We're a start-up that cleans ship hulls and concrete dam and quay walls, and divers are our bottleneck. I need a tracked underwater cleaning robot that swims to the wall on a tether, holds itself there at any angle, and crawls along it while it cleans. Pilot customers are waiting, so the first units have to be in their hands soon; after that, count on 20 a year. It's a premium working tool: reliability and quick repair on the quay come before price, but don't spend for show.

It has to fit the van: at most 1,550 mm long, 900 wide and 750 high, and 110 kg in air. In the water it should weigh next to nothing, fresh or salt. Working depth is 80 m, sealed to IP68, in currents up to 0.5 m/s. Hulls curve down to a 2 m radius. I want a cleaned path at least 280 mm wide and a crawling speed of 12 m/min or better, and it must drive itself up a 1 in 5 slipway and steer there.

The boats already have a 400 V DC supply good for 4,400 W continuous, a 12 mm tether, and a pump that gives 50 L/min of water at 200 bar, so clean with that. We've also chosen the sonars: a scanning head, 160 mm across and 141 tall above its seat, that needs a clear view on top, and a profiling drum, 227 mm across, that needs a clear view at one end. Add cameras, lamps and a line laser, and leave somewhere to fix 5 kg of extra kit. The crew will be rough with it: one lifting point for 1,800 N with the hook up to 30 degrees off plumb, 1,000 N on the tether in any direction, and a 650 N knock on the profiling sonar.

# The design

**1. Start with the forces on the wall**

I design the seals and shells for 1 MPa (100 m), to leave margin over 80 m. The mass budget is 80 kg, but adding up the pieces suggests nearer 92 kg, so I use 92 kg for lifting and driving.

- Jet: two 1.6 mm nozzles at 200 bar give 200 m/s. With a flow coefficient of 0.9 they pass 43 L/min and recoil with 0.72 kg/s × 200 = 145 N.
- Current: at 0.5 m/s and a drag coefficient of 1.2, the body takes about 80 N head-on and 135 N broadside. Half the drag of 80 m of tether and a 20 mm hose adds about 190 N.

**2. Hold on by thrust**

Magnets do nothing on concrete, and a suction skirt leaks over weld seams and growth. The robot needs thrusters to swim anyway, so four vertical ones press it on. At an estimated 115 N each they give 460 N, less 136 N of recoil square to the wall. The 324 N left gives 162 N of grip at a friction of 0.5. Three would leave 105 N.

Four level thrusters, 25 degrees off the centreline, complete the six directions of motion. If they push as hard in reverse, as two of them always must, they give 417 N forward but only 194 N sideways. At 45 degrees both would be 325 N, but from the same duct positions the motors' leads would turn up outside the bumper and get knocked.

**3. Tracks that can be changed on the quay**

Each belt is moulded rubber, 60 wide, over an aramid band. Guide lugs run in grooves in the wheels. The sprocket sits 75 above the corner wheel and idler, so the drive beside it stays 99 off the wall. Acetal wheels run on plastic bushes with a solid lubricant. HDPE shoes carry the belt between them. The idler slides back 30 mm for a belt change, which frees 60 mm of belt.

**4. Track drive**

The worst case is turning in the dry on the slipway. Per track, scrub takes 181 N (friction 0.7), slope 89 N and rolling 45 N: 315 N × 52.5 mm = 16.5 N m.

A 0.42 N m motor through a 64:1 reducer at 80% gives 21 N m; the reducer is rated for 25. The driver's limit holds the peak to 40 N m, against the reducer's 50. Two 6805 bearings carry the shaft inboard and a polymer bush in the outer plate carries its far end, so belt pull does not hang on the reducer. The corner axle's dowel ends keep both plates in line.

**5. One thruster unit, eight times**

A motor of 1.2 N m turns a 100 mm propeller that needs about 1.1 N m at 3,000 rpm. Direct drive saves a gearbox. A 6001 bearing takes the thrust and a 608 floats on a wave washer. Two pressure lip seals keep the water out. The track motor has the same 50 mm diameter, so all ten motors share one nose cap and one bearing shield.

**6. Spin the jets**

A fixed bar with a nozzle every 10 mm would need 28 holes of 0.43 mm for the same flow, and they would clog. Two tilted nozzles on a rotor at 160 mm radius sweep 320 mm. Their recoil turns it with 145 × sin 20° × 0.16 = 7.9 N m, and a viscous governor in the bought swivel, which takes 10 N m at 300 rpm, keeps it below that speed. Shroud and nozzles stand 35 off a flat wall.

**7. One dry housing**

The drive and control electronics sit on one tray in an aluminium tube, 200 across with a 5 mm wall. Hoop stress is 1 × 100 / 5 = 20 MPa, and the thin-tube formula puts buckling near 6 MPa. Spring plungers press the two main converters' saddles on to the tube wall, so the sea cools them without fans. The housing slides out endwise through 202 mm holes in the frames.

**8. Frame, lifting and tether**

Bulkheads, cross frames and keel are 12 mm plate, thick enough for M6 threads in their edges. The deck is 5 mm. At 30 degrees, the side pull of 900 N acts 164 above the keel's top: 148 N m on a 48 × 12 lug, or 128 MPa. I estimate the highest stress in the keel at 165 MPa.

The tether is potted in a stainless stem that unbolts from outside. A side load of 1,000 N at the restrictor's nose bends the stem by 92 MPa where the restrictor begins, and by an estimated 157 in the blend at its flange.

**9. Cover, floats and sensors**

Foam blocks fill the free space; their grade, which must be rated for the depth, is still to be chosen. Plates of about 110 g trim the robot, four of them in fresh water. For the sea, 24 more are to come in the box: six go on each of the four, with M6 × 50 screws. The scanning sonar stands on its own neck, 213 tall so that it sees over the lifting eye and the laser, and lifts off before the cover. The profiling sonar hangs on a 12 mm bracket bolted to the bulkhead and the deck. M4 holes in the bulkheads' flanks take extra kit.

**Making, at 20 a year**

- Laser-cut aluminium: track plates, frames, deck, keel, brackets. Flat outlines need no tooling; a jig places the holes.
- Turned aluminium: pods, drive cans, caps, tube. Seats that must line up are cut in one chucking.
- Turned stainless 316: shafts, axles, stem and jet hub. Seal lands are to be hard-chromed; the model still has them bare.
- Sintered PA12: ducts, propellers, spiders, sonar neck. Two hands of propeller cost no extra tool.
- Vacuum-formed ASA: the cover, with 3 degrees of draft.
- Routed: foam floats and HDPE bumper.
- Spun aluminium: jet shroud.
- Moulded: belts, the dearest tooling and the one to order first.
- Bought: motors, reducers, bearings, seals, swivel, nozzles, converters, drivers, connectors, sonars, lamps, cameras, laser.

**Leads and hose**

- Each motor has its own 7 mm lead and plug. Most leads rise from the housing's caps, run along the deck and drop through it.
- Supply, motor, signal and lamp plugs have four shell sizes, so none fits another's socket.
- The jet hose runs from a union on the bulkhead to the swivel.

**Assembly and service**

1. Build and leak-test thrusters and track drives.
2. Join the inner track plates with the frames; add the jet disc.
3. Fit wheels, belts, track floats and outer plates; tension the belts.
4. Add the deck with thrusters and lamps, then keel, profiling sonar, floats and cover.
5. Add the scanning sonar, slide in the tested housing, plug in and bolt on the tether.
6. Trim in a tank.

The housing goes in late so that fuses and boards come out first.

**Check against the brief**

- Size: met, 1,387 × 796 × 716, over restrictor, tensioner screws and cleats.
- Mass: met at about 92 kg, or 95 with the steel for the sea, though 12 to 15 kg over my own budget.
- Weight in water: to be tested in the tank. The sea lifts 92 × 0.025 = 2.3 kg more, and the four trim plates weigh only 0.4. The 24 plates for the sea add 24 × 0.109 = 2.6 kg, which is 2.3 kg under water, and make 95 kg in all.
- Holding on at any angle: to be tested, since the 115 N from each thruster is an estimate.
- Depth and IP68: to be tested under pressure.
- Current: missed when it swims broadside at full depth, with 194 N against about 325 N. It must swim nose to the stream, where it has up to 417 N against 270 N, and close on the wall belly first with the vertical thrusters. Whether that will do stays open until the buyer answers; if not, each level thruster must push at least 325 / (4 × sin 25°) = 192 N. On the wall, 356 N broadside against 325 N is close; to be tested.
- 2 m hull: met on clearance. It rises 24.5 between the belts and leaves 10 under the shroud. When the robot crawls round the curve, only the middle of each belt touches, so grip and steadiness there are to be tested.
- Path: met, 320 mm.
- Speed: met, 46 rpm × 0.33 m = 15 m/min. At that speed the jet passes lie at least 25 mm apart, so full coverage may need slower crawling; to be tested. If it takes less than 12 m/min, the rotor needs a faster governor or more, smaller nozzles.
- Slipway: met on torque, 16.5 of 21 N m, or 17 with the steel for the sea. Grip while turning on wet concrete, and how warm the drives get out of the water, are to be tested. Standing there with the power off is missed: 89 N of slope against 45 N of rolling can run it back into the crew. Each track drive needs a brake that closes without power and holds at least 91 N × 52.5 mm / 64 = 0.075 N m on the motor's shaft, with the steel for the sea. Its room in the drive can and the way for its two wires have to be worked out, since the Hall sensors take all five signal pins of the plug.
- Supply: not shown yet, though a limit in the controller is there to meet it. With every motor at rated load the robot would take about 83 A × 48 V = 4.0 kW, or 4.2 kW with converters at 95%, and with the tether's loss the boat would have to give about 11.6 A × 400 V = 4.6 kW. With every driver at its own limit the motors alone would draw 4.9 kW. So the controller sets the drivers' input limits to 74 A in all. With 4 A for lamps and electronics that makes 78 A × 48 V / 0.95 = 3.9 kW, or about 10.8 A from the boat after the tether's loss, within its 4,400 / 400 = 11 A. That 2% rests on an assumed efficiency and tether loss, so both have to be measured, and the limit set from them, before release. At 115 N each the thrusters take 8 × 9 A × 1.1 / 1.2 = 66 A, and the tracks 7 A at rated load. When both tracks pull at their limit, 14 A together, eight thrusters at full power lose about 6% of their thrust.
- Pump: met on flow, 43 of 50 L/min. The hose down takes some of the 200 bar, so the pressure left at the nozzles is to be tested.
- Lifting, tether and sonar knock: to be proof-loaded. The tether's stem, at an estimated 157 of about 205 MPa, is the one to watch, then the keel and the sonar bracket, at an estimated 150 MPa.
- Profiling sonar, cameras, lamps and laser: met. The drum's face stands clear beyond the low end; two cameras, four lamps and the line laser are fitted.
- Scanning sonar's view: met. The lifting eye and the laser reach about 575, and the neck seats the head at that height. On a neck 64 shorter they would shadow its lowest part.
- 5 kg of kit: to be tested. The M4 threads only suit kit that sits close to the frame and brings its own float.
- First units soon: not shown. Lead times for the belt mould and the track brakes have to be asked of the suppliers.
- Quick repair: not shown. Changing a belt, a thruster and a board has to be timed on the quay.
- Cost: not costed.

**Open points, not yet in the model below**

- Holding up release: track brakes, the buyer's answer on the current, and the measured losses that set the supply limit.
- Also to add: the foam's grade, hard chrome on the seal lands, and the plates and screws for the sea.

design.py (build123d, millimetres) builds the pieces and their assembly, and ends with product, the parts list, where each made piece names the folder of its shop programs. Part 1 of 5:

FILE: design.py
"""Swim-and-crawl underwater cleaning robot: two tracks, eight thrusters and a cavitating jet disc."""
import math
from collections import defaultdict, namedtuple
from contextlib import contextmanager
from functools import cache

from build123d import *


PITCH = {3: 0.5, 4: 0.7, 5: 0.8, 6: 1, 8: 1.25, 10: 1.5, 12: 1.75, 16: 2}  # ISO metric coarse
CLEARANCE = {3: 3.4, 4: 4.5, 5: 5.5, 6: 6.6, 8: 9, 12: 13.5}
FINE = 1.5  # pitch of ports and glands
SEAL_RAMP = 15  # degrees, the lead-in of every O-ring bore and seal land
SLIP = 0.05  # off the diameter of a shaft or spigot that slides in
RUNNING = 0.15  # off the diameter of an axle in wet plastic bushes
EASY = 0.02  # on the diameter of a housing that a bearing slides into by hand, G6
TIGHT = 0.01  # on the diameter of a journal that its bearing holds against a pull, within k6
EDGE_BREAK = 0.3  # the chamfer on the cut edges of plates and shroud

# Tracks: places are (x, z)
SPROCKET, CORNER, IDLER = (-438, 141), (-351, 66), (433, 66)
PLATE_R, PLATE_T, PLATE_GAP, INNER_Y = 47, 6, 64, 304
TRACK_Y = INNER_Y + PLATE_T + PLATE_GAP / 2
ROLLER_X, ROLLER_PITCH, ROLLER_Z, ROLLER_D = -194.5, 144, 43, 49
ROLLERS = [(ROLLER_X + k * ROLLER_PITCH, ROLLER_Z) for k in range(4)]
WINDOWS = [*(((-272.5 + 2 * k * ROLLER_PITCH, IDLER[1]), 61) for k in range(3)), ((-239, 129), 49), ((-90, 129), 37),
           *(((ROLLER_X + k * ROLLER_PITCH, 93), 37) for k in range(5))]
BULKHEAD_X, CROSS_X, LEG_ZS = 351, 152, (35, 97.5)
SPACERS = [(x, z) for x in (-CROSS_X, CROSS_X, BULKHEAD_X) for z in LEG_ZS]
SPACER_D, STUD_L = 12, 16
INNER_BAYS, INNER_CHORD = ((-298, -172), (-132, -12), (8, 132), (172, 298)), 22  # the inner plates' windows
WHEEL_D, WHEEL_W, AXLE_D, BUSH_D, GUIDE_W, GUIDE_H = 95, 61, 16, 18, 12, 6
WHEEL_HUB_R, WHEEL_RIM_R, WHEEL_DISH = 15, 38, 18
DOWEL_D, DOWEL_L, DOWEL_WASHER_T = 12, 5, 4  # the corner axle's ends, which locate one plate on the other
CORD_W, CORD_T, CORD_PIN_D, CORD_PIN_TEETH = 52, 1, 2, range(0, 132, 12)  # in the mould the band stands on edge on a pin at each of these teeth
SHOE_L, SHOE_W, SHOE_T, SHOE_GROOVE, SHOE_RAMP, SHOE_SCREW_X = 60, 46, 10, 16, 3, 24
LOWER_SHOES, UPPER_SHOES = (-254, -117, 21, 163, 316), (190, 420, 650)  # x on the ground run, and the way from the sprocket on the top run
BELT_W, BELT_PITCH_R, BELT_LAND_R, BELT_BACK_R, BELT_TEETH, CLEAT_H, CLEAT_X = 60, 52.5, 51, 56, 134, 10, -2
SPROCKET_TEETH, SPROCKET_GAP_R, SPROCKET_TIP_R, SHAFT_D, KEY_Z = 21, 4, 1.2, 20, -30
HUB_D, HUB_T, HUB_PILOT, HUB_SCREW_R, DRAIN_R = 60, 12, 35, 24, 34
TAKE_UP, SLOT_W = (-6, 13), 9
BELT_CHANGE = -30  # the idler goes back so far in the inner plate's slot: 60 of slack, and the lugs need 46 to pass all three rims
EYE_D, EYE_T, BLOCK_X, BLOCK_L, BLOCK_W, BLOCK_SCREWS = 23, 10, 465.5, 14, 38, (-12.5, 12.5)

# Track drive: z runs inboard from the inner plate
DRIVE_R, DRIVE_PILOT, DRIVE_SCREW_R, DRIVE_FLANGE, DRIVE_SPIGOT_D = 42, 46, 35, 20, 57
REDUCER_Z, REDUCER_L, REDUCER_D, REDUCER_SCREW_R, RATIO = 32, 58, 56, 23.5, 64
DRIVE_BEARING_Z, DRIVE_MOTOR_Z, DRIVE_STACK, DRIVE_ROTOR_BORE, DRIVE_LAND_D = 14, 78, 14, 26, 24
OUTPUT_KEY_Z, INPUT_KEY_Z, SPROCKET_Z, SPROCKET_RECESS_Z = 43, 4, -8, -52

# Thrusters: z runs from the duct's mouth toward the nose
POD_R, POD_L, TAIL_R, CAP_L = 31, 100, 26, 24
BEARING_Z, STATOR_Z, STATOR_D, POD_STACK, POD_ROTOR_BORE, WINDING_H = 16, 31, 50, 40, 16, 4
CAP_BORE, CAP_MOUTH, CAP_PILOT, CAP_SPIGOT, CAP_SCREW_Z, CAP_RING_Z, CAP_HOLLOW_R = 52, 53.2, 6.5, 14, -4, -11, 18.5
SHIELD_T, SHIELD_HOLE_R, SHIELD_BOSS_R, SHIELD_BOSS_Z, GLAND_L = 9, 17.5, 13, 10, 43
WAVE_D, WAVE_BORE, WAVE_T, WAVE_H = 21.6, 17.8, 0.3, 1.2  # the wave washer of a 608 bearing: 2.06 high when free, 30 N as it sits
CAP_FLATS, CAP_FLAT_Z, POD_SEAM_Z, POD_SEAM = 60, 11, 27, (1, 0.3)
JOURNAL_D, JOURNAL_SEAT_D, LAND_D, PROP_SEAT_D = 12, 28, 10, 8  # a 6001 bearing, the seals' land and the propeller's seat
RELIEF_W, RELIEF_D = 1, 11.6  # where the grinding wheel runs out at the shoulder of a propeller shaft
DUCT_R, DUCT_EXIT_R, DUCT_L, THROAT_R, STRUT_Z, STRUT_T, SPIDER_L, SPIDER_SCREW_R = 63.5, 53, 63, 51, -10, 4, 18, 16
DUCT_SEAT = [(61, 0), (54, -20)]
DUCT_SCREW_R, DUCT_PAD_R = 61.5, 66
HANGER_FLATS, HANGER_WAIST = 10, 8
HANGER_PILOT, HANGER_GAP, HANGER_THREAD, HANGER_STUDS, HANGER_RELIEF_D, HANGER_RELIEF_W = 8, 0.5, 6, (20.5, 14), 4.6, 2.5
PROP_R, PROP_PITCH, PROP_Z, BLADES, PIN_Z, SHAFT_END_Z = 50, 100, -34, 3, -23.5, -40  # 115 N for 1.1 N m at 3000 rpm
SEAL_W, SHIELD_GAP = 7, 0.2
LEVEL_X, LEVEL_Y, LEVEL_Z, LEVEL_ANGLE = 417, 265, 276, 25
SLING_Z, SLING_R, SLING_D, SLING_THREAD, SLING_NUT_T, SLEEVE_D = 106, 29.5, 5, 22, 4.7, 8.4
WELL_X, WELL_Y, WELL_MOUTH_Z, WELL_SCREW_R, DECK_WELL_D = 251, 230, 383, 74, 128

# Frame
DECK_Z, DECK_T, DECK_INSET, FRAME_T = 357, 5, 6, 12
DECK_TOP = DECK_Z + DECK_T
BULKHEAD_HALF, BULKHEAD_SCREWS, CROSS_SCREWS = 185, (-140, -85, 85, 140), (-140, 140)
FAIRING_Y, FAIRING_T, FAIRING_Z, FAIRING_END, SCALLOP_HALF, FAIRING_SCREW_Z = 195, 3, 105, 341, 69, 325
LEG_TOP, MOUNT_ZS = 150, (222, 230)
TUBE_HOLE = 202  # in bulkheads and cross frames alike: the housing slides through them
KEEL_H, KEEL_TAIL_H, LUG_Z, LUG_R = 36, 22, 550, 24
KEEL_TOP = DECK_TOP + KEEL_H
HORN_XS, HORN_ZS = (-434, -335), (438, 470)  # its throat and its root; its underside and its top
KNEES, KNEE_L, KNEE_W, KNEE_TOE_H, KNEE_SCREW_Y, KNEE_TIE_H = (-BULKHEAD_X, -CROSS_X, CROSS_X), 36, 16, 14, 34, 27  # a pair on each of these frames holds the keel upright
STAY_TOP, STAY_FOOT, STAY_D, STAY_FLAT, STAY_STRAIGHT, STAY_BEND_R = (CROSS_X, 226), (320, 109), 8, 20, 36, 16
STAY_SPAN, STAY_RISE = math.dist(STAY_TOP, STAY_FOOT), INNER_Y - FAIRING_Y - STAY_D
BUMPER_Z, BUMPER_H, BUMPER_W, BUMPER_LIP, LIP_INSET = 353, 25.8, 24, 4.2, 4
SIDE_FLOAT_L, SIDE_FLOAT_Y, SIDE_FLOAT_Z, SIDE_FLOAT_ROUND, SCALLOP_R = 448, 352, 194, 12, 77
SIDE_FLOAT_BACK_Y, FLOAT_BOLTS, FLOAT_BOLT_Y, FLOAT_BOLT_SINK = 232, (-110, 110), 290, 18
MAIN_FLOAT_XS, MAIN_FLOAT_YS = (105, -350, HORN_XS[1], -450), (122, 155, 220, 12)
MAIN_FLOAT_H, MAIN_FLOAT_Z, MAIN_FLOAT_BOLTS = 78, KEEL_TOP + 5, (-230, 70)
CLINCH_D = 10.5  # hole for an M8 self-clinching nut
POSTS, POST_D, POST_STUD_L, LIMITER_D, LIMITERS = (-270, 120, 320), 16, 25, 8, (3, 7, 7)

# Cover
COVER_L, COVER_W, COVER_R, CROWN_Z, COVER_T, HATCH_T = 998, 752, 105, 519, 2.8, 3
COVER_Z = BUMPER_Z + BUMPER_H + 0.2
COVER_DRAFT = 3
COVER_BOSS_W, COVER_BOSS_H, COVER_BOSS_BACK, COVER_BOSS_BORE_L = 24, 20, 7, 12
SHOULDER_R, SHOULDER_Z, END_X, END_ANGLE, END_R = 48, 408, 397, 27, 66
WELL_R, WELL_FLARE, WELL_FLOOR_Z = 64, 35, 412
WELL_HOLE = 126  # 2.7 clear of the duct all round
COLLAR_Z, COLLAR_TILT, COLLAR_R, COLLAR_FLARE, COLLAR_ROUND, HEAD_HOLE = 493, 12, 79, 24, 7, 148
HATCH_TAPE_T, HATCH_TAPE_W, LUG_GAP = 1, 10, 3
HATCH_Z = CROWN_Z + HATCH_TAPE_T
HATCH_EDGE = [(-60, 70, 30), (335, 108, 200), (452, 222, 3), (343, 0, 430)]  # x, y and the radius at each corner

# Sensors and fittings
HEAD_NECK_D, HEAD_D, HEAD_BAND_D, HEAD_BAND_Z, HEAD_TOP_Z = 107, 146, 160, 575, 716  # seated level with the tops of lifting eye and laser
NECK_WALL, NECK_SEAT_D, NECK_FLANGE_T, NECK_SCREW_R, NECK_VENT_D, HEAD_SPIGOT, HEAD_SCREW_Z, HEAD_LOOP_R = 3.5, 95, 5, 62, 8, 22, -9, 34
DRUM_X, DRUM_Z, DRUM_D, DRUM_FLANGE_D, DRUM_L, DRUM_FACE_Y, DRUM_BACK_Y, DRUM_SCREW_R = 623, 419, 212, 227, 78, -42, 102, 30
DRUM_RIB_Z, DRUM_RIB_H, DRUM_RIB_SPAN = 34, 4, 96
BRACKET_Y, BRACKET_SCREWS, HEEL_ZS = DRUM_BACK_Y + FRAME_T / 2, (388, 420, 452), (255, 300, 340)
LAMP_Y, LAMP_Z, LAMP_D, LAMP_TAIL_X, LAMP_HEAD_X, LAMP_END_X, LAMP_LEAD_X, CLAMP_X, CLAMP_SCREWS = 155, 316, 56, 360, 476, 504, 402, 368, (-28, 28)
CAMERA_Z, CAMERA_SCREWS = 88, (-29, 29)
LASER_X, LASER_Z, LASER_TILT, LASER_D, LASER_NOSE, LASER_TAIL, STRAP_W, STRAP_T, STRAP_DROP, STRAP_SCREW_Y, LASER_LEAD_Y = -452, 563, 4, 20, 27, 72, 15, 0.8, 38, 21, 33
FOOT_SCREW_X, FOOT_SCREW_Y = -434, 20
TETHER_Z, TETHER_D, RESTRICTOR_X, RESTRICTOR_L = 426, 12, -500, 142
RESTRICTOR_NOSE, TETHER_TIP = 8, 11
ANCHOR_X, ANCHOR_FOOT_Y, ANCHOR_SCREWS, ANCHOR_KEEL_ZS = -466, 68, (-58, -28, 28, 58), (447, 462)
STEM_L, STEM_D, STEM_ROOT_D, STEM_FLANGE_D, STEM_FLANGE_T, STEM_SCREW_R, STEM_PILOT_D, STEM_PILOT_L = 70, 26, 32, 70, 8, 28, 24, 4
TETHER_CORE_D, POTTING_D, POTTING_L = 7, 15.5, 30
CORE_SLOT, TETHER_SLOT = 12, STEM_FLANGE_D + 6  # open ways for the core through anchor, deck and bumper, and for the flange through the cover
ANODE_Y, ANODE_Z, ANODE_SCREWS = 190, 78, (-35, 35)
WEIGHT, WEIGHT_Y, WEIGHT_Z, WEIGHT_SCREWS = (80, 30, 6), 88, 74, (-25, 25)

# Pressure housing and its tray
TUBE_Z, TUBE_D, TUBE_BORE, TUBE_SEAT, LID_T, LID_SPIGOT, LID_HOLLOW_R, LID_SCREW_R, TUBE_SCREW_Z = 241, 200, 190, 191, 14, 33, 81, 89, 7
TUBE_MOUTH, LID_PILOT, LID_LEAD, PRY_H = 193, 11, (5, 9), 3
LID_X = BULKHEAD_X - FRAME_T / 2
TUBE_L = 2 * (LID_X - LID_T)
LID_RINGS, PORT_THREAD, PLUG_END = (-33, -41), 12, 81
SHELLS = {"Lamp": 12, "Signal": 14, "Motor": 16, "Supply": 22}  # each family of plugs has its own size, and mates with no other
LANES = {"A": (14, 31), "B": (28, 60), "C": (42, 2), "D": (55, 35), "E": (70, 2)}  # ports as (y, height over the axis)
SUPPLY_PORT, SPARE_PORTS = (0, 2), [(0, -70), (-45, -38), (45, -38), (0, -28)]
EARTH_STUDS, TRAY_EARTH_XS, TUBE_EARTH_X, EARTH_TAIL = [(-20, -12), (20, -12)], (-257, 257, 222), 280, 16
PROBE_T, WALL_PROBE_DS, CAP_PROBE_DS = 1.5, (182, 188), (152, 158)  # leak-sensing rings on each cap: 1 from the tube's wall, and round the floor of its hollow
TRAY_Z, TRAY_T, TRAY_W, TRAY_FOOT_R, TRAY_SCREWS = 221, 3, 176, 93, ((-61, -61), (61, -61))
TRAY_SLEEVE_D, TRAY_FLOAT, TRAY_SLEEVE_T, TRAY_GAP = 6, 0.75, 1.5, 3
TRAY_X = LID_X - LID_T - LID_SPIGOT
DRIVER_X, DRIVER_L, DRIVER_PITCH, DRIVER_EAR = 215, 56, 28, 32
DRIVERS = [(end * DRIVER_X, side * lane * DRIVER_PITCH) for end in (-1, 1) for side in (-1, 1) for lane in (2.5, 1.5, 0.5) if end < 0 or lane > 1]
BOARD_T, BOARD_LIFT, BOARD_EDGE, EAR_T = 1.6, 8, 5, 3.5
POWER_X, POWER_BOARD, CONTROL_BOARD, ACCESSORY_Y, ACCESSORY_BOARD = 122, (84, 166), (110, 90), 67, (80, 34)
CONVERTER_X, CONVERTER, MODEM_X, MODEM, AUXILIARY_X, AUXILIARY_Y, AUXILIARY = 180, (130, 90, 28), -25, (50, 80, 22), 28, 30, (36, 50, 13)
CHOPPER_X, CHOPPER_Y, CHOPPER, FUSE_HOLDER = 125, 62, (76, 36, 22), (50, 30, 22)
TRAY_SLOT_X, END_SLOT_X = 68, 274
SADDLE_L, SADDLE_T, SADDLE_POST, SADDLE_POST_D, SADDLE_POST_BORE = 156, 15, (72, 24), 12, 6
SADDLE_Z = TUBE_Z - TUBE_BORE / 2 + SADDLE_T
MAST_X, MAST_D, MAST_HEAD_D, MAST_HEAD_L, MAST_GAP = 175, 12, 22, 45, 3
PLUNGER_D, PLUNGER_L, PLUNGER_PIN, PLUNGER_OUT = 16, 32, 7.5, 2  # 2 of its 5 mm stroke are left: 77 N
DRAWER_Z, DRAWER, DRAWER_NOSE, DRAWER_EAR_Y, DRAWER_EAR_T, DRAWER_LIFT = -56, (64, 20), (56, 14, 16), 38, 3, 10
DRAWER_ENTRY, DRAWER_ROOM = 10, 2  # how far the socket's nose enters the plug, and the room ahead of it: tray, tube and spacers stack up to 1.3 either way
RING_T, RING_EAR_R = 5, 112

# Jet disc
SHROUD_Z, SHROUD_T, SHROUD_R, SHROUD_H, SHROUD_HOLE, SHROUD_SCREW_Y, VENT_R, VENT_D = 86, 2, 200, 51, 30, 60, 110, 12  # rim and nozzles stand 35 off the wall: they clear a hull of R1500
SWIVEL_SCREW_R, HOSE_Z, HOSE_Y, JET_HUB_Z, ARM_Z, ARM_D, ARM_BORE, ARM_SEAT, JET_R, JET_TILT, NOZZLE_SEAT = 29, 114, 55, 80, 61, 12, 8, 12, 160, 20, 15

# Leads
RISER_X, RUN_Z, DROP_Y, MOTOR_LEAD_D, DRIVE_LEAD_Y, WELL_LEAD_Z = 451, 376, 118, 7, 50, 190
RUN_YS = {"A": 14, "B": 48, "C": 56, "D": 64, "E": 72}  # on the deck, clear of the keel's knees
DRIVE_DROP_X, CAMERA_DROP_X, PLUG_HOLE, GROMMET_HOLE = 215, 185, 22, 28  # a plug is 20 across, and passes the grommet's bore

X, Y, Z = Vector(1, 0, 0), Vector(0, 1, 0), Vector(0, 0, 1)
SIDES = (-1, 1)
STANDING, HANGING = (Align.CENTER, Align.CENTER, Align.MIN), (Align.CENTER, Align.CENTER, Align.MAX)
FLIP = Rot(180, 0, 0)


def sin(degrees):
    return math.sin(math.radians(degrees))


def cos(degrees):
    return math.cos(math.radians(degrees))


def tan(degrees):
    return math.tan(math.radians(degrees))


def ramp(large_d, small_d):
    """The length of the lead-in from one diameter to the other."""
    return (large_d - small_d) / 2 / tan(SEAL_RAMP)


def circle_of(radius, count, start=0, about=(0, 0)):
    return [(about[0] + radius * cos(start + 360 * k / count), about[1] + radius * sin(start + 360 * k / count)) for k in range(count)]


def on(point, z, x=None):
    return Location(Plane(point, x_dir=x, z_dir=z))


def outline(points, plane=Plane.XY):
    """A closed polygon. A third number at a corner is its chamfer, or its radius if negative."""
    with BuildSketch() as sketch:
        with BuildLine():
            Polyline(*[p[:2] for p in points], close=True)
        make_face()
        for p in points:
            if len(p) > 2:
                corner = sketch.vertices().sort_by_distance((p[0], p[1], 0))[0]
                chamfer(corner, p[2]) if p[2] > 0 else fillet(corner, -p[2])
    face = sketch.face()
    return plane * (face if face.normal_at().Z > 0 else -face)


def both_sides(half):
    return [*half, *((-p[0], *p[1:]) for p in reversed(half))]


def half_section(points):
    """The section of a round piece, as (radius, z)."""
    return outline(points, Plane.XZ)


def strip(path, thickness, plane=Plane.XY):
    """The section of a bent sheet: path is its middle line, with the inner radius at each bend."""
    points = [Vector(p[0], p[1]) for p in path]
    ways = [(b - a).normalized() for a, b in zip(points, points[1:])]
    corners = []
    for side in (1, -1):
        row = []
        for k, point in enumerate(points):
            a, b = ways[max(k - 1, 0)], ways[min(k, len(ways) - 1)]
            corner = point + Vector(-a.Y - b.Y, a.X + b.X) * (side * thickness / 2 / (1 + a.dot(b)))
            row.append((corner.X, corner.Y, *(-r - thickness * (a.cross(b).Z * side < 0) for r in path[k][2:])))
        corners += row[::side]
    return outline(corners, plane)


class Drilling(namedtuple("Drilling", "at along d depth through pitch sink reamed", defaults=(True, 0, 0, False))):
    """A hole from its mouth inward; a thread is drawn at its major diameter."""

    @property
    def core(self):
        return round(self.d - self.pitch, 1) if self.pitch else round(self.d - 0.2 * self.reamed, 2)

    @property
    def drilled(self):
        return self.depth + (0 if self.through else 2.5 * self.pitch)


def plain(at, along, d, depth, through=True, reamed=False):
    return Drilling(tuple(at), tuple(along), d, depth, through, reamed=reamed)


def clear(at, along, size, depth):
    return plain(at, along, CLEARANCE[size], depth)


def sunk(at, along, size, depth):
    """For an ISO 10642 head."""
    return Drilling(tuple(at), tuple(along), CLEARANCE[size], depth, sink=round(2.24 * size, 2))


def tapped(at, along, size, depth, through=False, pitch=None):
    return Drilling(tuple(at), tuple(along), size, depth, through, pitch or PITCH[size])


@cache
def hole_shape(kind):
    lead, point = 1 if kind.through else 0, 0 if kind.through else 0.3 * kind.core
    mouth = [(kind.sink / 2, lead), (kind.sink / 2, 0), (kind.d / 2, (kind.d - kind.sink) / 2)] if kind.sink else [(kind.d / 2, lead)]
    core = [(kind.core / 2, -kind.depth), (kind.core / 2, -kind.drilled)] if kind.drilled > kind.depth else []
    section = [(0, lead), *mouth, (kind.d / 2, -kind.depth - lead), *core, (0, -kind.drilled - lead - point)]
    return Solid.revolve(half_section(list(dict.fromkeys(section))), 360, Axis.Z)


def drill(holes):
    """Cuts the holes from the piece that is being built."""
    add([on(h.at, -Vector(h.along)) * hole_shape(h._replace(at=None, along=None)) for h in holes], mode=Mode.SUBTRACT)


def hexagon(flats, z=0):
    with BuildSketch() as sketch:
        RegularPolygon(flats / 2, 6, major_radius=False)
    return Pos(0, 0, z) * sketch.face()


def thread(male, d, pitch, start, end):
    return {"male": male, "d": d, "pitch": pitch, "from": list(start), "to": list(end)}


def threads_of(holes):
    return [thread(False, h.d, h.pitch, h.at, Vector(h.at) + Vector(h.along) * h.depth) for h in holes if h.pitch]


# ---------------------------------------------------------------- tracks

def round_wheels(radius):
    """The outline that lies at this radius round sprocket, corner wheel and idler."""
    with BuildSketch() as sketch:
        Polygon(SPROCKET, CORNER, IDLER, align=None)
        offset(amount=radius)
    return sketch.face()


def plate_blank(back):
    """The idler's slot runs from back to the end of the take-up."""
    with BuildSketch() as sketch:
        add(round_wheels(PLATE_R))
        with Locations((IDLER[0] + (back + TAKE_UP[1]) / 2, IDLER[1])):
            SlotCenterToCenter(TAKE_UP[1] - back, SLOT_W, mode=Mode.SUBTRACT)
    return sketch.face()


def inner_plate_outline():
    with BuildSketch() as bays:
        for start, end in INNER_BAYS:
            with Locations((start, 0)):
                Rectangle(end - start, 2 * SPROCKET[1], align=(Align.MIN, Align.MIN))
        add(round_wheels(PLATE_R - INNER_CHORD), mode=Mode.INTERSECT)
        with Locations(*ROLLERS):
            Circle(AXLE_D - 2, mode=Mode.SUBTRACT)
        fillet(bays.vertices(), 4)
    with BuildSketch() as sketch:
        add(plate_blank(BELT_CHANGE))
        add(bays.sketch, mode=Mode.SUBTRACT)
    return sketch.face()


def outer_plate_outline():
    with BuildSketch() as sketch:
        add(plate_blank(TAKE_UP[0]))
        for place, d in WINDOWS:
            with Locations(place):
                Circle(d / 2, mode=Mode.SUBTRACT)
        with Locations(*[(CORNER[0], z) for z in LEG_ZS]):  # keyholes that flush the corner wheel
            Circle(3.5, mode=Mode.SUBTRACT)
            with Locations((-9.5, 0)):
                Circle(7, mode=Mode.SUBTRACT)
        with Locations((ROLLER_X + 4 * ROLLER_PITCH, ROLLER_Z)):
            Circle(5, mode=Mode.SUBTRACT)
    return sketch.face()


TOP_RUN = (Vector(*IDLER) - Vector(*SPROCKET)).normalized()
SHOES = [*((Vector(x, IDLER[1]), -Y) for x in LOWER_SHOES), *((Vector(*SPROCKET) + TOP_RUN * way, Z.cross(TOP_RUN)) for way in UPPER_SHOES)]  # a place between the wheels' centres, and the way to the belt
SHOE_SCREWS = [tuple(place + out * (PLATE_R - SHOE_T / 2) + Z.cross(out) * (end * SHOE_SCREW_X))[:2] for place, out in SHOES for end in SIDES]


def plate_bores(outer):
    """Bored in one set-up, so that the outer bush lies in line with the drive."""
    return [(SPROCKET, HUB_PILOT if outer else DRIVE_PILOT), (CORNER, DOWEL_D)]


def plate_holes(outer, side):
    """A plate is drilled from the face that looks away from the robot; side is -1 on the near track."""
    z, along = (PLATE_T, -Z) if side < 0 else (0, Z)

    def row(kind, places, size, **more):
        return [kind((*place, z), along, size, PLATE_T, **more) for place in places]
    both = row(tapped, [(BLOCK_X, IDLER[1] + dz) for dz in BLOCK_SCREWS], 4, through=True)
    if outer:
        return (both + row(sunk, ROLLERS, 8) + row(clear, SPACERS, 4) + row(sunk, circle_of(HUB_SCREW_R, 6, 30, SPROCKET), 5)
                + row(plain, circle_of(DRAIN_R, 6, 30, SPROCKET), 3.5))
    return (both + row(clear, ROLLERS, 8) + row(clear, SPACERS, 6) + row(clear, SHOE_SCREWS, 4) + row(sunk, [(-BULKHEAD_X, z) for z in LEG_ZS], 6)
            + row(sunk, circle_of(DRIVE_SCREW_R, 6, 30, SPROCKET), 5) + row(tapped, [(end * STAY_FOOT[0], STAY_FOOT[1]) for end in SIDES], 6, through=True))


@cache
def make_track_plate(outer, side):
    with BuildPart() as plate:
        extrude(outer_plate_outline() if outer else inner_plate_outline(), PLATE_T, dir=Z)
        for place, d in plate_bores(outer):
            with Locations(place):
                Cylinder(d / 2, PLATE_T, align=STANDING, mode=Mode.SUBTRACT)
        drill(plate_holes(outer, side))
    return plate.part


@cache
def pitch_line():
    line = round_wheels(BELT_PITCH_R).outer_wire()
    return line, line.param_at_point((CLEAT_X, IDLER[1] - BELT_PITCH_R, 0))


@cache
def belt_point(tooth, along, radius):
    """A point on the belt: along from the middle of that tooth, and at that radius where it rounds a wheel."""
    line, start = pitch_line()
    share = (start + tooth / BELT_TEETH + along / line.length) % 1
    point, across = line.position_at(share), Z.cross(line.tangent_at(share))
    return point + across * ((radius - BELT_PITCH_R) * math.copysign(1, across.dot(point - Vector(0, IDLER[1] + 10))))


def toothed_outline(every, radius, root, tip_radius, tip):
    edges = []
    for k in range(0, BELT_TEETH, every):
        tooth = [belt_point(k, -root, radius), belt_point(k, -tip, tip_radius), belt_point(k, tip, tip_radius), belt_point(k, root, radius)]
        middle, end = belt_point(k + every / 2, 0, radius), belt_point((k + every) % BELT_TEETH, -root, radius)
        straight = (middle - (tooth[3] + end) / 2).length < 0.01
        edges += [*map(Edge.make_line, tooth, tooth[1:]), Edge.make_line(tooth[3], end) if straight else Edge.make_three_point_arc(tooth[3], middle, end)]
    return Wire(edges)


TOOTH_ROOT, TOOTH_TIP, LUG_ROOT, LUG_TIP = 3.2, 1.6, 5.2, 3.8  # half lengths


@cache
def belt_body():
    """A cleat stands on every second tooth."""
    tip = WHEEL_D / 2 + SLIP
    lug = [(-LUG_TIP, tip - GUIDE_H), (LUG_TIP, tip - GUIDE_H), (LUG_ROOT, BELT_PITCH_R), (-LUG_ROOT, BELT_PITCH_R)]
    lugs = [Face(Wire.make_polygon([belt_point(k, *corner) for corner in lug])) for k in range(BELT_TEETH)]
    with BuildPart() as belt:
        extrude(Pos(0, 0, -BELT_W / 2) * Face(toothed_outline(2, BELT_BACK_R, 2.7, BELT_BACK_R + CLEAT_H, 1.5), [toothed_outline(1, BELT_LAND_R, TOOTH_ROOT, tip, TOOTH_TIP)]), BELT_W, dir=Z, clean=False)
        extrude([Pos(0, 0, -GUIDE_W / 2) * lug for lug in lugs], GUIDE_W, dir=Z, clean=False)  # guide lugs
        pins = [Pos(belt_point(k, 0, BELT_PITCH_R) - Z * (BELT_W / 2)) * Solid.make_cylinder(CORD_PIN_D / 2, (BELT_W - CORD_W) / 2) for k in CORD_PIN_TEETH]
        add(pins, clean=False, mode=Mode.SUBTRACT)
    return belt.part


@cache
def make_belt_cord():
    """An endless aramid band on the pitch line, under 1 of rubber at the lands and 4 at each side: 760 N stretch it 0.5 %.

    The rubber strikes through its open weave, and so ties teeth and lugs to the back; that is not drawn"""
    with BuildPart() as cord:
        with BuildSketch():
            add(round_wheels(BELT_PITCH_R + CORD_T / 2))
            add(round_wheels(BELT_PITCH_R - CORD_T / 2), mode=Mode.SUBTRACT)
        extrude(amount=CORD_W / 2, both=True)
    return cord.part


@cache
def make_belt():
    with BuildPart() as belt:
        add(belt_body(), clean=False)
        add(make_belt_cord(), clean=False, mode=Mode.SUBTRACT)
    return belt.part


def guide_groove(radius, floor, z=0):
    return [(radius, z - GUIDE_W / 2 - 1), (floor, z - GUIDE_W / 2 - 1), (floor, z + GUIDE_W / 2 + 1), (radius, z + GUIDE_W / 2 + 1)]


def wheel_section(d):
    end = WHEEL_W / 2
    return [(BUSH_D / 2, -end, 0.5), (d / 2, -end, 1.5), *guide_groove(d / 2, d / 2 - GUIDE_H - 1), (d / 2, end, 1.5), (BUSH_D / 2, end, 0.5)]


WHEEL_HOLES = [plain((*p, WHEEL_W / 2 - WHEEL_DISH), -Z, 18, WHEEL_W - 2 * WHEEL_DISH) for p in circle_of((WHEEL_HUB_R + WHEEL_RIM_R) / 2, 6)]


@cache
def make_wheel(d):
    with BuildPart() as wheel:
        revolve(half_section(wheel_section(d)), Axis.Z)
        if d == WHEEL_D:
            for face in (Plane.XY, -Plane.XY):  # dished between hub and rim
                with BuildSketch(face.offset(WHEEL_W / 2)):
                    Circle(WHEEL_RIM_R)
                    Circle(WHEEL_HUB_R, mode=Mode.SUBTRACT)
                extrude(amount=-WHEEL_DISH, mode=Mode.SUBTRACT)
            drill(WHEEL_HOLES)
    return wheel.part


AXLE = [(0, -PLATE_GAP / 2), ((AXLE_D - RUNNING) / 2, -PLATE_GAP / 2, 0.5), ((AXLE_D - RUNNING) / 2, PLATE_GAP / 2, 0.5), (0, PLATE_GAP / 2)]
AXLE_HOLES = [tapped((0, 0, end * PLATE_GAP / 2), -end * Z, 8, 17) for end in SIDES]


@cache
def make_axle():
    with BuildPart() as axle:
        revolve(half_section(AXLE), Axis.Z)
        drill(AXLE_HOLES)
    return axle.part


DOWEL_END = [((AXLE_D - RUNNING) / 2, PLATE_GAP / 2, 0.5), ((DOWEL_D - 0.03) / 2, PLATE_GAP / 2), ((DOWEL_D - 0.03) / 2, PLATE_GAP / 2 + DOWEL_L, 0.5), (0, PLATE_GAP / 2 + DOWEL_L)]
CORNER_AXLE = [*((r, -z, *edge) for r, z, *edge in reversed(DOWEL_END)), *DOWEL_END]
CORNER_AXLE_HOLES = [tapped((0, 0, end * (PLATE_GAP / 2 + DOWEL_L)), -end * Z, 8, 20) for end in SIDES]


@cache
def make_corner_axle():
    with BuildPart() as axle:
        revolve(half_section(CORNER_AXLE), Axis.Z)
        drill(CORNER_AXLE_HOLES)
    return axle.part


SHOE_HOLES = [plain((end * SHOE_SCREW_X, 0, SHOE_T / 2), Y, 3.3, 13, through=False) for end in SIDES]


@cache
def make_slide_shoe():
    """Carries the belt's teeth between the wheels, and keeps its lugs 4 clear of the float; y runs outward from the inner plate"""
    with BuildPart() as shoe:
        Box(SHOE_L, SHOE_W, SHOE_T, align=(Align.CENTER, Align.MIN, Align.MIN))
        chamfer(shoe.edges().filter_by(Axis.Y).group_by(Axis.Z)[-1], SHOE_RAMP)
        with Locations((0, PLATE_GAP / 2, SHOE_T)):
            Box(SHOE_L, SHOE_GROOVE, GUIDE_H + 0.5, align=HANGING, mode=Mode.SUBTRACT)
        drill(SHOE_HOLES)
    return shoe.part


SPACER = [(0, -STUD_L), (3, -STUD_L, 0.7), (3, -2.5), (2.3, -2.5), (2.3, 0), (SPACER_D / 2, 0), (SPACER_D / 2, PLATE_GAP, 0.5), (0, PLATE_GAP)]
SPACER_HOLES = [tapped((0, 0, PLATE_GAP), -Z, 4, 12), plain((SPACER_D / 2, 0, PLATE_GAP / 2), -X, 4, SPACER_D)]  # the cross hole takes a tommy bar


@cache
def make_spacer():
    with BuildPart() as spacer:
        revolve(half_section(SPACER), Axis.Z)
        drill(SPACER_HOLES)
    return spacer.part


def track_float_outline():
    with BuildSketch() as sketch:
        add(round_wheels(PLATE_R - SHOE_T))
        with Locations((CORNER[0] + 30, 0)):
            Rectangle(IDLER[0] - CORNER[0] - 30, 400, align=(Align.MIN, Align.MIN), mode=Mode.INTERSECT)
        with Locations(CORNER, IDLER):
            Circle(WHEEL_D / 2 + 15, mode=Mode.SUBTRACT)
        with Locations(*[(x, 0) for x, _ in ROLLERS]):
            SlotCenterToCenter(2 * ROLLER_Z, ROLLER_D + 6, rotation=90, mode=Mode.SUBTRACT)
        with Locations(*[(x, 0) for x, z in SPACERS if z == LEG_ZS[0]]):
            SlotCenterToCenter(2 * LEG_ZS[0], SPACER_D + 6, rotation=90, mode=Mode.SUBTRACT)
        fillet(sketch.vertices().filter_by(lambda v: not LEG_ZS[0] - 1 < v.Y < ROLLER_Z + 1), 2)
    return sketch.face()


TRACK_FLOAT_HOLES = [plain((*place, PLATE_GAP), -Z, SPACER_D + 0.2, PLATE_GAP) for place in SPACERS if place[1] == LEG_ZS[1]]


@cache
def make_track_float():
    with BuildPart() as block:
        extrude(track_float_outline(), PLATE_GAP, dir=Z)
        drill(TRACK_FLOAT_HOLES)
    return block.part


EYE = [(4.1, 0), (EYE_D / 2, 0, 0.5), (EYE_D / 2, EYE_T, 0.5), (4.1, EYE_T)]
EYE_HOLES = [tapped((EYE_D / 2, 0, EYE_T / 2), -X, 5, EYE_D / 2 - 3, through=True)]


@cache
def make_tension_eye():
    with BuildPart() as eye:
        revolve(half_section(EYE), Axis.Z)
        drill(EYE_HOLES)
    return eye.part


BLOCK_OUTLINE = both_sides([(BLOCK_L / 2, -BLOCK_W / 2, -3), (BLOCK_L / 2, BLOCK_W / 2, -3)])
BLOCK_HOLES = [*(sunk((0, y, EYE_T), -Z, 4, EYE_T) for y in BLOCK_SCREWS), clear((BLOCK_L / 2, 0, EYE_T / 2), -X, 5, BLOCK_L)]


@cache
def make_tension_block():
    with BuildPart() as block:
        extrude(outline(BLOCK_OUTLINE), EYE_T)
        drill(BLOCK_HOLES)
    return block.part


HUB = [(11.5, -PLATE_T, 0.5), ((HUB_PILOT - SLIP) / 2, -PLATE_T, 0.5), ((HUB_PILOT - SLIP) / 2, 0), (HUB_D / 2, 0, 0.5), (HUB_D / 2, HUB_T, 1), (11.5, HUB_T, 0.5)]
HUB_HOLES = [tapped((*p, HUB_T), -Z, 5, HUB_T, through=True) for p in circle_of(HUB_SCREW_R, 6)]


@cache
def make_bush_hub():
    with BuildPart() as hub:
        revolve(half_section(HUB), Axis.Z)
        drill(HUB_HOLES)
    return hub.part


SPROCKET_R = BELT_LAND_R - SLIP
SPROCKET_SECTION = [(SHAFT_D / 2, SPROCKET_RECESS_Z), (HUB_D / 2 + 2, SPROCKET_RECESS_Z), (HUB_D / 2 + 2, SPROCKET_Z - BELT_W, 1), (SPROCKET_R, SPROCKET_Z - BELT_W, 0.5),
                    *guide_groove(SPROCKET_R, WHEEL_D / 2 - GUIDE_H - 1, SPROCKET_Z - BELT_W / 2), (SPROCKET_R, SPROCKET_Z, 0.5), (SHAFT_D / 2, SPROCKET_Z, 0.5)]
SPROCKET_HOLES = [plain((*p, SPROCKET_Z), -Z, 22, BELT_W) for p in circle_of(27, 6, 30)]
Keyway = namedtuple("Keyway", "width length shaft z depth hub")  # DIN 6885 A, toward +x
SPROCKET_KEY, OUTPUT_KEY, INPUT_KEY = Keyway(6, 32, SHAFT_D, KEY_Z, 3.5, 2.8), Keyway(5, 20, 16, OUTPUT_KEY_Z, 3, 2.3), Keyway(3, 10, 10, INPUT_KEY_Z, 1.8, 1.4)


def key_seat(key):
    return on((key.shaft / 2 - key.depth, 0, key.z), X, Z)


def keyway_outline(key):
    with BuildSketch() as sketch:
        SlotOverall(key.length, key.width)
    return key_seat(key) * sketch.face()


def sprocket_outline():
    """Its tips are rounded, so that no edge meets the belt."""
    with BuildSketch() as sketch:
        Circle(SPROCKET_R)
        with PolarLocations(BELT_LAND_R, SPROCKET_TEETH):
            Circle(SPROCKET_GAP_R, mode=Mode.SUBTRACT)
        fillet(sketch.vertices().filter_by(lambda v: math.hypot(v.X, v.Y) > SPROCKET_R - SLIP), SPROCKET_TIP_R)
    return sketch.face()


@cache
def make_sprocket():
    with BuildPart() as sprocket:
        revolve(half_section(SPROCKET_SECTION), Axis.Z)
        extrude(Pos(0, 0, SPROCKET_Z) * sprocket_outline(), BELT_W, dir=-Z, mode=Mode.INTERSECT)
        with Locations((0, 0, SPROCKET_Z)):
            Box(SHAFT_D / 2 + SPROCKET_KEY.hub, SPROCKET_KEY.width, BELT_W, align=(Align.MIN, Align.CENTER, Align.MAX), mode=Mode.SUBTRACT)
        drill(SPROCKET_HOLES)
    return sprocket.part


# ---------------------------------------------------------------- track drive

SHAFT_OUT_Z = -2 * PLATE_T - PLATE_GAP
END_NOTCH = SPROCKET_KEY._replace(length=14, z=SHAFT_OUT_Z - 3)


def circlip_groove(radius, floor, face_z, width):
    """DIN 471, below the face that it holds."""
    return [(radius, face_z - width), (floor, face_z - width), (floor, face_z), (radius, face_z)]


BUSH_END_Z, DRIVE_LAND_Z = SPROCKET_RECESS_Z - 3.5, DRIVE_BEARING_Z - 5  # the bearings pass 0.5 clear of the seals' land
DRIVE_SHAFT = [(0, SHAFT_OUT_Z), ((SHAFT_D - RUNNING) / 2, SHAFT_OUT_Z, 1), ((SHAFT_D - RUNNING) / 2, BUSH_END_Z), ((SHAFT_D - SLIP) / 2, BUSH_END_Z + 0.5),
               *circlip_groove((SHAFT_D - SLIP) / 2, 9.5, SPROCKET_RECESS_Z, 1.3), ((SHAFT_D - SLIP) / 2, SPROCKET_Z), (DRIVE_LAND_D / 2 - 0.5, SPROCKET_Z),
               (DRIVE_LAND_D / 2, SPROCKET_Z + ramp(1, 0)), (DRIVE_LAND_D / 2, DRIVE_LAND_Z), (12.5, DRIVE_LAND_Z + ramp(25, DRIVE_LAND_D)),
               *circlip_groove(12.5, 11.95, DRIVE_BEARING_Z, 1.3), (12.5, DRIVE_BEARING_Z + 14),
               (14, DRIVE_BEARING_Z + 14), (14, REDUCER_Z - 1), ((OUTPUT_KEY.shaft - SLIP) / 2, REDUCER_Z - 1), ((OUTPUT_KEY.shaft - SLIP) / 2, 55, 0.5), (0, 55)]


@cache
def make_drive_shaft():
    with BuildPart() as shaft:
        revolve(half_section(DRIVE_SHAFT), Axis.Z)
        for key in (SPROCKET_KEY, OUTPUT_KEY, END_NOTCH):
            extrude(keyway_outline(key), 5, dir=X, mode=Mode.SUBTRACT)
    return shaft.part


DRIVE_SEAL_Z, DRIVE_RING_Z, SPIGOT_R = -5.5, 24.5, (DRIVE_SPIGOT_D - SLIP) / 2
DRIVE_WALL = (DRIVE_SEAL_Z + 2 * SEAL_W, DRIVE_BEARING_Z - 2.5)  # backs the seals against 510 N of water pressure
DRIVE_HEAD = [(17.5, DRIVE_SEAL_Z, 0.5), ((DRIVE_PILOT - SLIP) / 2, DRIVE_SEAL_Z, 0.5), ((DRIVE_PILOT - SLIP) / 2, 0), (DRIVE_R, 0, 0.5), (DRIVE_R, DRIVE_FLANGE, 0.5), (SPIGOT_R, DRIVE_FLANGE),
              (SPIGOT_R, DRIVE_RING_Z - 1.4), (26.9, DRIVE_RING_Z - 1.4), (26.9, DRIVE_RING_Z + 1.4), (SPIGOT_R, DRIVE_RING_Z + 1.4), (SPIGOT_R, REDUCER_Z, 0.8),
              (18.5, REDUCER_Z, 0.5), (18.5, DRIVE_BEARING_Z), (17.5, DRIVE_BEARING_Z, 0.3), (17.5, DRIVE_WALL[1]), (13.5, DRIVE_WALL[1]), (13.5, DRIVE_WALL[0]), (17.5, DRIVE_WALL[0])]
DRIVE_HEAD_HOLES = [*(clear((*p, DRIVE_FLANGE), -Z, 5, DRIVE_FLANGE) for p in circle_of(DRIVE_SCREW_R, 6)),
                    *(tapped((*p, REDUCER_Z), -Z, 4, 8.5) for p in circle_of(REDUCER_SCREW_R, 4, 45))]


@cache
def make_drive_head():
    with BuildPart() as head:
        revolve(half_section(DRIVE_HEAD), Axis.Z)
        drill(DRIVE_HEAD_HOLES)
    return head.part


def motor_length(stack):
    return POD_L - POD_STACK + stack


def motor_room(stack, z=0):
    """The bores of a motor from its nose end down to the seat of its 6001 bearing. The mouth, which the cap's screws pierce, is wider than the O-ring."""
    end, seat = z + motor_length(stack), (JOURNAL_SEAT_D + EASY) / 2
    return [(CAP_MOUTH / 2, end, 0.5), (CAP_MOUTH / 2, end - CAP_PILOT), (CAP_BORE / 2, end - CAP_PILOT - ramp(CAP_MOUTH, CAP_BORE)),
            (CAP_BORE / 2, end - CAP_SPIGOT - SHIELD_T), ((STATOR_D + SLIP) / 2, end - CAP_SPIGOT - SHIELD_T, 0.3), ((STATOR_D + SLIP) / 2, z + STATOR_Z), (24, z + STATOR_Z),
            (24, z + BEARING_Z + 8), (seat, z + BEARING_Z + 8, 0.5), (seat, z + BEARING_Z)]


def cap_screw_holes(end):
    return [sunk((side * POD_R, 0, end + CAP_SCREW_Z), -side * X, 3, POD_R - CAP_MOUTH / 2) for side in SIDES]


CAN_END_Z = DRIVE_MOTOR_Z + motor_length(DRIVE_STACK)
DRIVE_CAN = [(DRIVE_SPIGOT_D / 2, DRIVE_FLANGE, 0.8), (DRIVE_R, DRIVE_FLANGE, 0.5), (DRIVE_R, 42), (34, 50), (34, 92), (POD_R, 100), (POD_R, CAN_END_Z, 0.3),
             *motor_room(DRIVE_STACK, DRIVE_MOTOR_Z), (11, DRIVE_MOTOR_Z + BEARING_Z), (11, REDUCER_Z + REDUCER_L + 1), (DRIVE_SPIGOT_D / 2, REDUCER_Z + REDUCER_L + 1)]
DRIVE_CAN_HOLES = [*(tapped((*p, DRIVE_FLANGE), Z, 5, 11) for p in circle_of(DRIVE_SCREW_R, 6)), *cap_screw_holes(CAN_END_Z)]


@cache
def make_drive_can():
    with BuildPart() as can:
        revolve(half_section(DRIVE_CAN), Axis.Z)
        drill(DRIVE_CAN_HOLES)
    return can.part


def rotor_shaft_section(stack, bore, driving_end, journal):
    """From the driving end: the 6001 seat, a collar, the rotor's seat and the 608 seat."""
    shield, rotor, collar, seat = motor_length(stack) - CAP_SPIGOT - SHIELD_T, STATOR_Z - 2, bore / 2 + 1, (bore - SLIP) / 2
    return [*driving_end, (LAND_D / 2, BEARING_Z - 1), *journal, (8, BEARING_Z + 8), (8, rotor - 3), (collar, rotor - 3), (collar, rotor), (seat, rotor),
            (seat, rotor + stack + 4, 0.5), (5.8, rotor + stack + 4), (5.8, shield), (4, shield), (4, shield + 7, 0.5), (0, shield + 7)]


MOTOR_SHAFT = rotor_shaft_section(DRIVE_STACK, DRIVE_ROTOR_BORE, [(0, -3), (LAND_D / 2, -3, 0.6)], [(JOURNAL_D / 2, BEARING_Z), (JOURNAL_D / 2, BEARING_Z + 8)])


@cache
def make_motor_shaft():
    with BuildPart() as shaft:
        revolve(half_section(MOTOR_SHAFT), Axis.Z)
        extrude(keyway_outline(INPUT_KEY), 5, dir=X, mode=Mode.SUBTRACT)
    return shaft.part

# ---------------------------------------------------------------- thrusters

POD_WALL = (2 * SEAL_W, BEARING_Z - 0.5)  # backs the seals against 300 N of water pressure
POD_SEAM_LINE = [(POD_R - deep * POD_SEAM[1], POD_SEAM_Z + way * POD_SEAM[0] / 2) for way, deep in ((-1, 0), (-1, 1), (1, 1), (1, 0))]  # where the tail begins
POD = [(11, 0, 0.5), (TAIL_R, 0), (POD_R, 15, -70), *POD_SEAM_LINE, (POD_R, POD_L, 0.3), *motor_room(POD_STACK), (11, BEARING_Z), (11, POD_WALL[1]), (6, POD_WALL[1]), (6, POD_WALL[0]), (11, POD_WALL[0])]
POD_HOLES = [tapped((*p, 0), Z, 3, 7.5) for p in circle_of(SPIDER_SCREW_R, 3, 15)]


@cache
def make_pod():
    with BuildPart() as pod:
        revolve(half_section(POD), Axis.Z)
        drill(POD_HOLES + cap_screw_holes(POD_L))
    return pod.part


SLING_GROOVE = [SLING_Z - POD_L + way * (SLING_D / 2 + 0.1) for way in SIDES]
CAP_PILOT_R, CAP_LAND_R, CAP_GROOVE_R = (CAP_MOUTH - SLIP) / 2, (CAP_BORE - SLIP) / 2, CAP_BORE / 2 - 1.6  # a groove 2.7 wide for a 2 mm cord
NOSE_CAP = [(22, -CAP_SPIGOT, 0.5), (CAP_LAND_R, -CAP_SPIGOT, 0.5), (CAP_LAND_R, CAP_RING_Z - 1.35), (CAP_GROOVE_R, CAP_RING_Z - 1.35), (CAP_GROOVE_R, CAP_RING_Z + 1.35),
            (CAP_LAND_R, CAP_RING_Z + 1.35), (CAP_LAND_R, 0.3 - CAP_PILOT - ramp(CAP_MOUTH, CAP_BORE)), (CAP_PILOT_R, 0.3 - CAP_PILOT), (CAP_PILOT_R, 0), (POD_R, 0, 0.3), (POD_R, SLING_GROOVE[0]),
            (SLING_R - SLING_D / 2, SLING_GROOVE[0]), (SLING_R - SLING_D / 2, SLING_GROOVE[1]), (POD_R + 1, SLING_GROOVE[1]), (POD_R + 1, 19, -7), (17, CAP_L),
            (0, CAP_L), (0, CAP_L - 9), (CAP_HOLLOW_R, CAP_L - 9), (CAP_HOLLOW_R, -6), (22, -10.5)]
NOSE_PORT = tapped((0, 0, CAP_L), -Z, 16, 9, through=True, pitch=FINE)
NOSE_SCREW_HOLES = [tapped((side * CAP_PILOT_R, 0, CAP_SCREW_Z), -side * X, 3, 4.5) for side in SIDES]  # blind, and on the wet side of the O-ring


@cache
def make_nose_cap():
    """Pushed straight in, so that the motor's wires are not twisted; the lead's slack is drawn back before the gland is tightened."""
    with BuildPart() as cap:
        revolve(half_section(NOSE_CAP), Axis.Z)
        with PolarLocations(CAP_FLATS / 2, 4, 45):  # flats for a spanner
            Box(5, POD_R, CAP_FLAT_Z, align=(Align.MIN, Align.CENTER, Align.MIN), mode=Mode.SUBTRACT)
        drill([NOSE_PORT, *NOSE_SCREW_HOLES])
    return cap.part


SHIELD_BACK = SHIELD_T - SHIELD_GAP  # short of the cap, which seats on its own shoulder
SHIELD_SEAT_R, SHIELD_FLOOR_Z, SHIELD_BORE = (22 + EASY) / 2, 7 + WAVE_H, 17  # a 608 bearing floats in it, on its wave washer
SHIELD = [(SHIELD_SEAT_R, 0, 0.5), (CAP_LAND_R, 0, 0.5), (CAP_LAND_R, SHIELD_BACK, 0.5), (SHIELD_BOSS_R, SHIELD_BACK), (SHIELD_BOSS_R, SHIELD_BOSS_Z, 0.3),
          (SHIELD_BORE / 2, SHIELD_BOSS_Z), (SHIELD_BORE / 2, SHIELD_FLOOR_Z), (SHIELD_SEAT_R, SHIELD_FLOOR_Z)]
SHIELD_HOLES = [plain((*p, SHIELD_BACK), -Z, 8, SHIELD_BACK) for p in circle_of(SHIELD_HOLE_R, 3)]


@cache
def make_bearing_shield():
    with BuildPart() as shield:
        revolve(half_section(SHIELD), Axis.Z)
        drill(SHIELD_HOLES)
    return shield.part


LAND_Z = -3  # the bearing passes 1 clear of the seals' land, and the pin's hole 1 clear of their lips
THRUST_JOURNAL_R, RELIEF_Z = (JOURNAL_D + TIGHT) / 2, BEARING_Z + 8 - RELIEF_W  # pressed into a 6001 bearing of clearance C3
PROPELLER_SHAFT = rotor_shaft_section(POD_STACK, POD_ROTOR_BORE, [(0, SHAFT_END_Z), (PROP_SEAT_D / 2, SHAFT_END_Z, 0.6), (PROP_SEAT_D / 2, LAND_Z - ramp(LAND_D, PROP_SEAT_D)), (LAND_D / 2, LAND_Z)],
                                      [(THRUST_JOURNAL_R, BEARING_Z), (THRUST_JOURNAL_R, RELIEF_Z), (RELIEF_D / 2, RELIEF_Z), (RELIEF_D / 2, RELIEF_Z + RELIEF_W)])
PROPELLER_SHAFT_HOLES = [tapped((0, 0, SHAFT_END_Z), Z, 4, 9.5), plain((PROP_SEAT_D / 2, 0, PIN_Z), -X, 3, PROP_SEAT_D, reamed=True)]


@cache
def make_propeller_shaft():
    with BuildPart() as shaft:
        revolve(half_section(PROPELLER_SHAFT), Axis.Z)
        drill(PROPELLER_SHAFT_HOLES)
    return shaft.part


def duct_bore_at(z):
    (r0, z0), (r1, z1) = DUCT_SEAT
    return r0 + (r1 - r0) * (z - z0) / (z1 - z0)


STRUT_WAYS = [Vector(*p) for p in circle_of(1, 4)]
INSERT_D, INSERT_L, INSERT_SINK = {4: 5, 6: 7}, {4: 8, 6: 10}, {4: 1, 6: 2}  # heat-set inserts, by thread
INSERT_R = {size: duct_bore_at(STRUT_Z) - sink for size, sink in INSERT_SINK.items()}
STRUT_BOSS_D, STRUT_BORE_L = {4: 9, 6: 12}, 12.5
SPIDER_SEAT_Z = -10
STRUT_ROOT = [(19, 15.8, 12), (27, 15.4, 6.5), (35, 14.8, 3.8)]  # radius, chord, thickness


def struts(hung):
    """The way and the thread of each. The upper strut of a horizontal thruster takes the hanger, and the others the duct's screws."""
    return zip(STRUT_WAYS, (HANGER_THREAD if hung else 4, 4, 4, 4))


def on_strut(way, radius):
    return on(way * radius + STRUT_Z * Z, way)


@cache
def make_spider(hung):
    with BuildPart() as root:  # each strut flares into the hub
        for radius, chord, thickness in STRUT_ROOT:
            with BuildSketch(Plane.YZ.offset(radius)):
                with Locations((0, STRUT_Z)):
                    SlotOverall(chord, thickness, rotation=90)
        loft(ruled=True)
    with BuildPart() as spider:
        with BuildSketch(Plane.YZ):
            with Locations((0, STRUT_Z)):
                SlotOverall(15, STRUT_T, rotation=90)
        extrude(amount=DUCT_R, both=True)
        with BuildSketch(Plane.XZ):
            with Locations((0, STRUT_Z)):
                SlotOverall(15, STRUT_T, rotation=90)
        extrude(amount=DUCT_R, both=True)
        with PolarLocations(0, len(STRUT_WAYS)):
            add(root.part)
        for way, size in struts(hung):
            with Locations(on_strut(way, 41)):  # a boss for the insert
                Cylinder(STRUT_BOSS_D[size] / 2, 20, align=STANDING)
                Cone(1.5, STRUT_BOSS_D[size] / 2, 7, align=HANGING)
        revolve(half_section([(0, 0), *DUCT_SEAT, (0, DUCT_SEAT[1][1])]), Axis.Z, mode=Mode.INTERSECT)
        revolve(half_section([(0, 0), (TAIL_R, 0), (20.5, -SPIDER_L), (0, -SPIDER_L)]), Axis.Z)
        Cylinder(6, SPIDER_L, align=HANGING, mode=Mode.SUBTRACT)
        with Locations(*[(*h.at[:2], SPIDER_SEAT_Z) for h in POD_HOLES]):
            Cylinder(3.1, SPIDER_L, align=HANGING, mode=Mode.SUBTRACT)
            Cylinder(1.8, SPIDER_L, align=STANDING, mode=Mode.SUBTRACT)
        for way, size in struts(hung):
            with Locations(on_strut(way, INSERT_R[size])):
                Cylinder(INSERT_D[size] / 2, 2 * INSERT_L[size], mode=Mode.SUBTRACT)
                Cylinder(size / 2 + 0.2, STRUT_BORE_L, align=HANGING, mode=Mode.SUBTRACT)
        if hung:
            with Locations(on_strut(X, INSERT_R[HANGER_THREAD])):  # lets the hanger's pilot down on to its insert
                Cylinder(HANGER_PILOT / 2 + 0.2, HANGER_PILOT_L, align=STANDING, mode=Mode.SUBTRACT)
    return spider.part


def nozzle_section():
    with BuildSketch() as section:
        with BuildLine():
            ThreePointArc((DUCT_R, 0), (59.3, -32), (DUCT_EXIT_R, -DUCT_L))
            Polyline((DUCT_EXIT_R, -DUCT_L), (THROAT_R, -DUCT_L), (THROAT_R, -32))
            TangentArc((THROAT_R, -32), DUCT_SEAT[1], tangent=(0, 1))
            Polyline(*DUCT_SEAT[::-1], (DUCT_R, 0))
        make_face()
    return Plane.XZ * section.face()


def duct_screw_holes(ways):
    return [sunk(way * DUCT_SCREW_R + STRUT_Z * Z, -way, 4, 6) for way in ways]


@cache
def make_level_duct():
    """Its pad, toward +x, hangs from the deck."""
    with BuildPart() as duct:
        revolve(nozzle_section(), Axis.Z)
        fillet(duct.edges().filter_by(GeomType.CIRCLE).group_by(Axis.Z)[-1], 1)
        with Locations(on((DUCT_PAD_R, 0, STRUT_Z), X)):
            Cylinder(6.5, 5.5, align=HANGING)
        drill([*duct_screw_holes(STRUT_WAYS[1:]), plain((DUCT_PAD_R, 0, STRUT_Z), -X, HANGER_PILOT + 0.1, 11)])
        with Locations(*[on(h.at, -Vector(h.along)) for h in duct_screw_holes(STRUT_WAYS[1:])]):
            Cylinder(4.7, 3, align=STANDING, mode=Mode.SUBTRACT)
    return duct.part


WELL_FOOT_Z, WELL_EAR_T = WELL_MOUTH_Z - DECK_TOP, 5


@cache
def make_well_duct():
    """The same nozzle on a skirt that stands on the deck"""
    with BuildPart() as duct:
        with BuildSketch(Plane.XY.offset(WELL_FOOT_Z)):
            Circle(DECK_WELL_D / 2 + 3)
            with PolarLocations(WELL_SCREW_R - 6, 4):
                SlotCenterToCenter(12, 14)
            Circle(DECK_WELL_D / 2, mode=Mode.SUBTRACT)
            with PolarLocations(WELL_SCREW_R, 4):
                Circle(2.8, mode=Mode.SUBTRACT)
        extrude(amount=-WELL_EAR_T)
        revolve(half_section([DUCT_SEAT[0], (DUCT_R, 0), (DECK_WELL_D / 2 + 3, WELL_FOOT_Z - WELL_EAR_T), (DECK_WELL_D / 2, WELL_FOOT_Z - WELL_EAR_T)]), Axis.Z)
        revolve(nozzle_section(), Axis.Z)
        drill(duct_screw_holes(STRUT_WAYS))
        with Locations(*[on(h.at, -Vector(h.along)) for h in duct_screw_holes(STRUT_WAYS)]):
            Cylinder(4.7, 3, align=STANDING, mode=Mode.SUBTRACT)
    return duct.part


BLADE_ROWS = [(9, 24, 13), (22, 26, 6), (36, 33, 3.6), (PROP_R + 1, 38, 2)]  # radius, chord, thickness: flared into the hub, and 7 MPa at most at full thrust
PROP_SCREW_Z = SHAFT_END_Z - 4
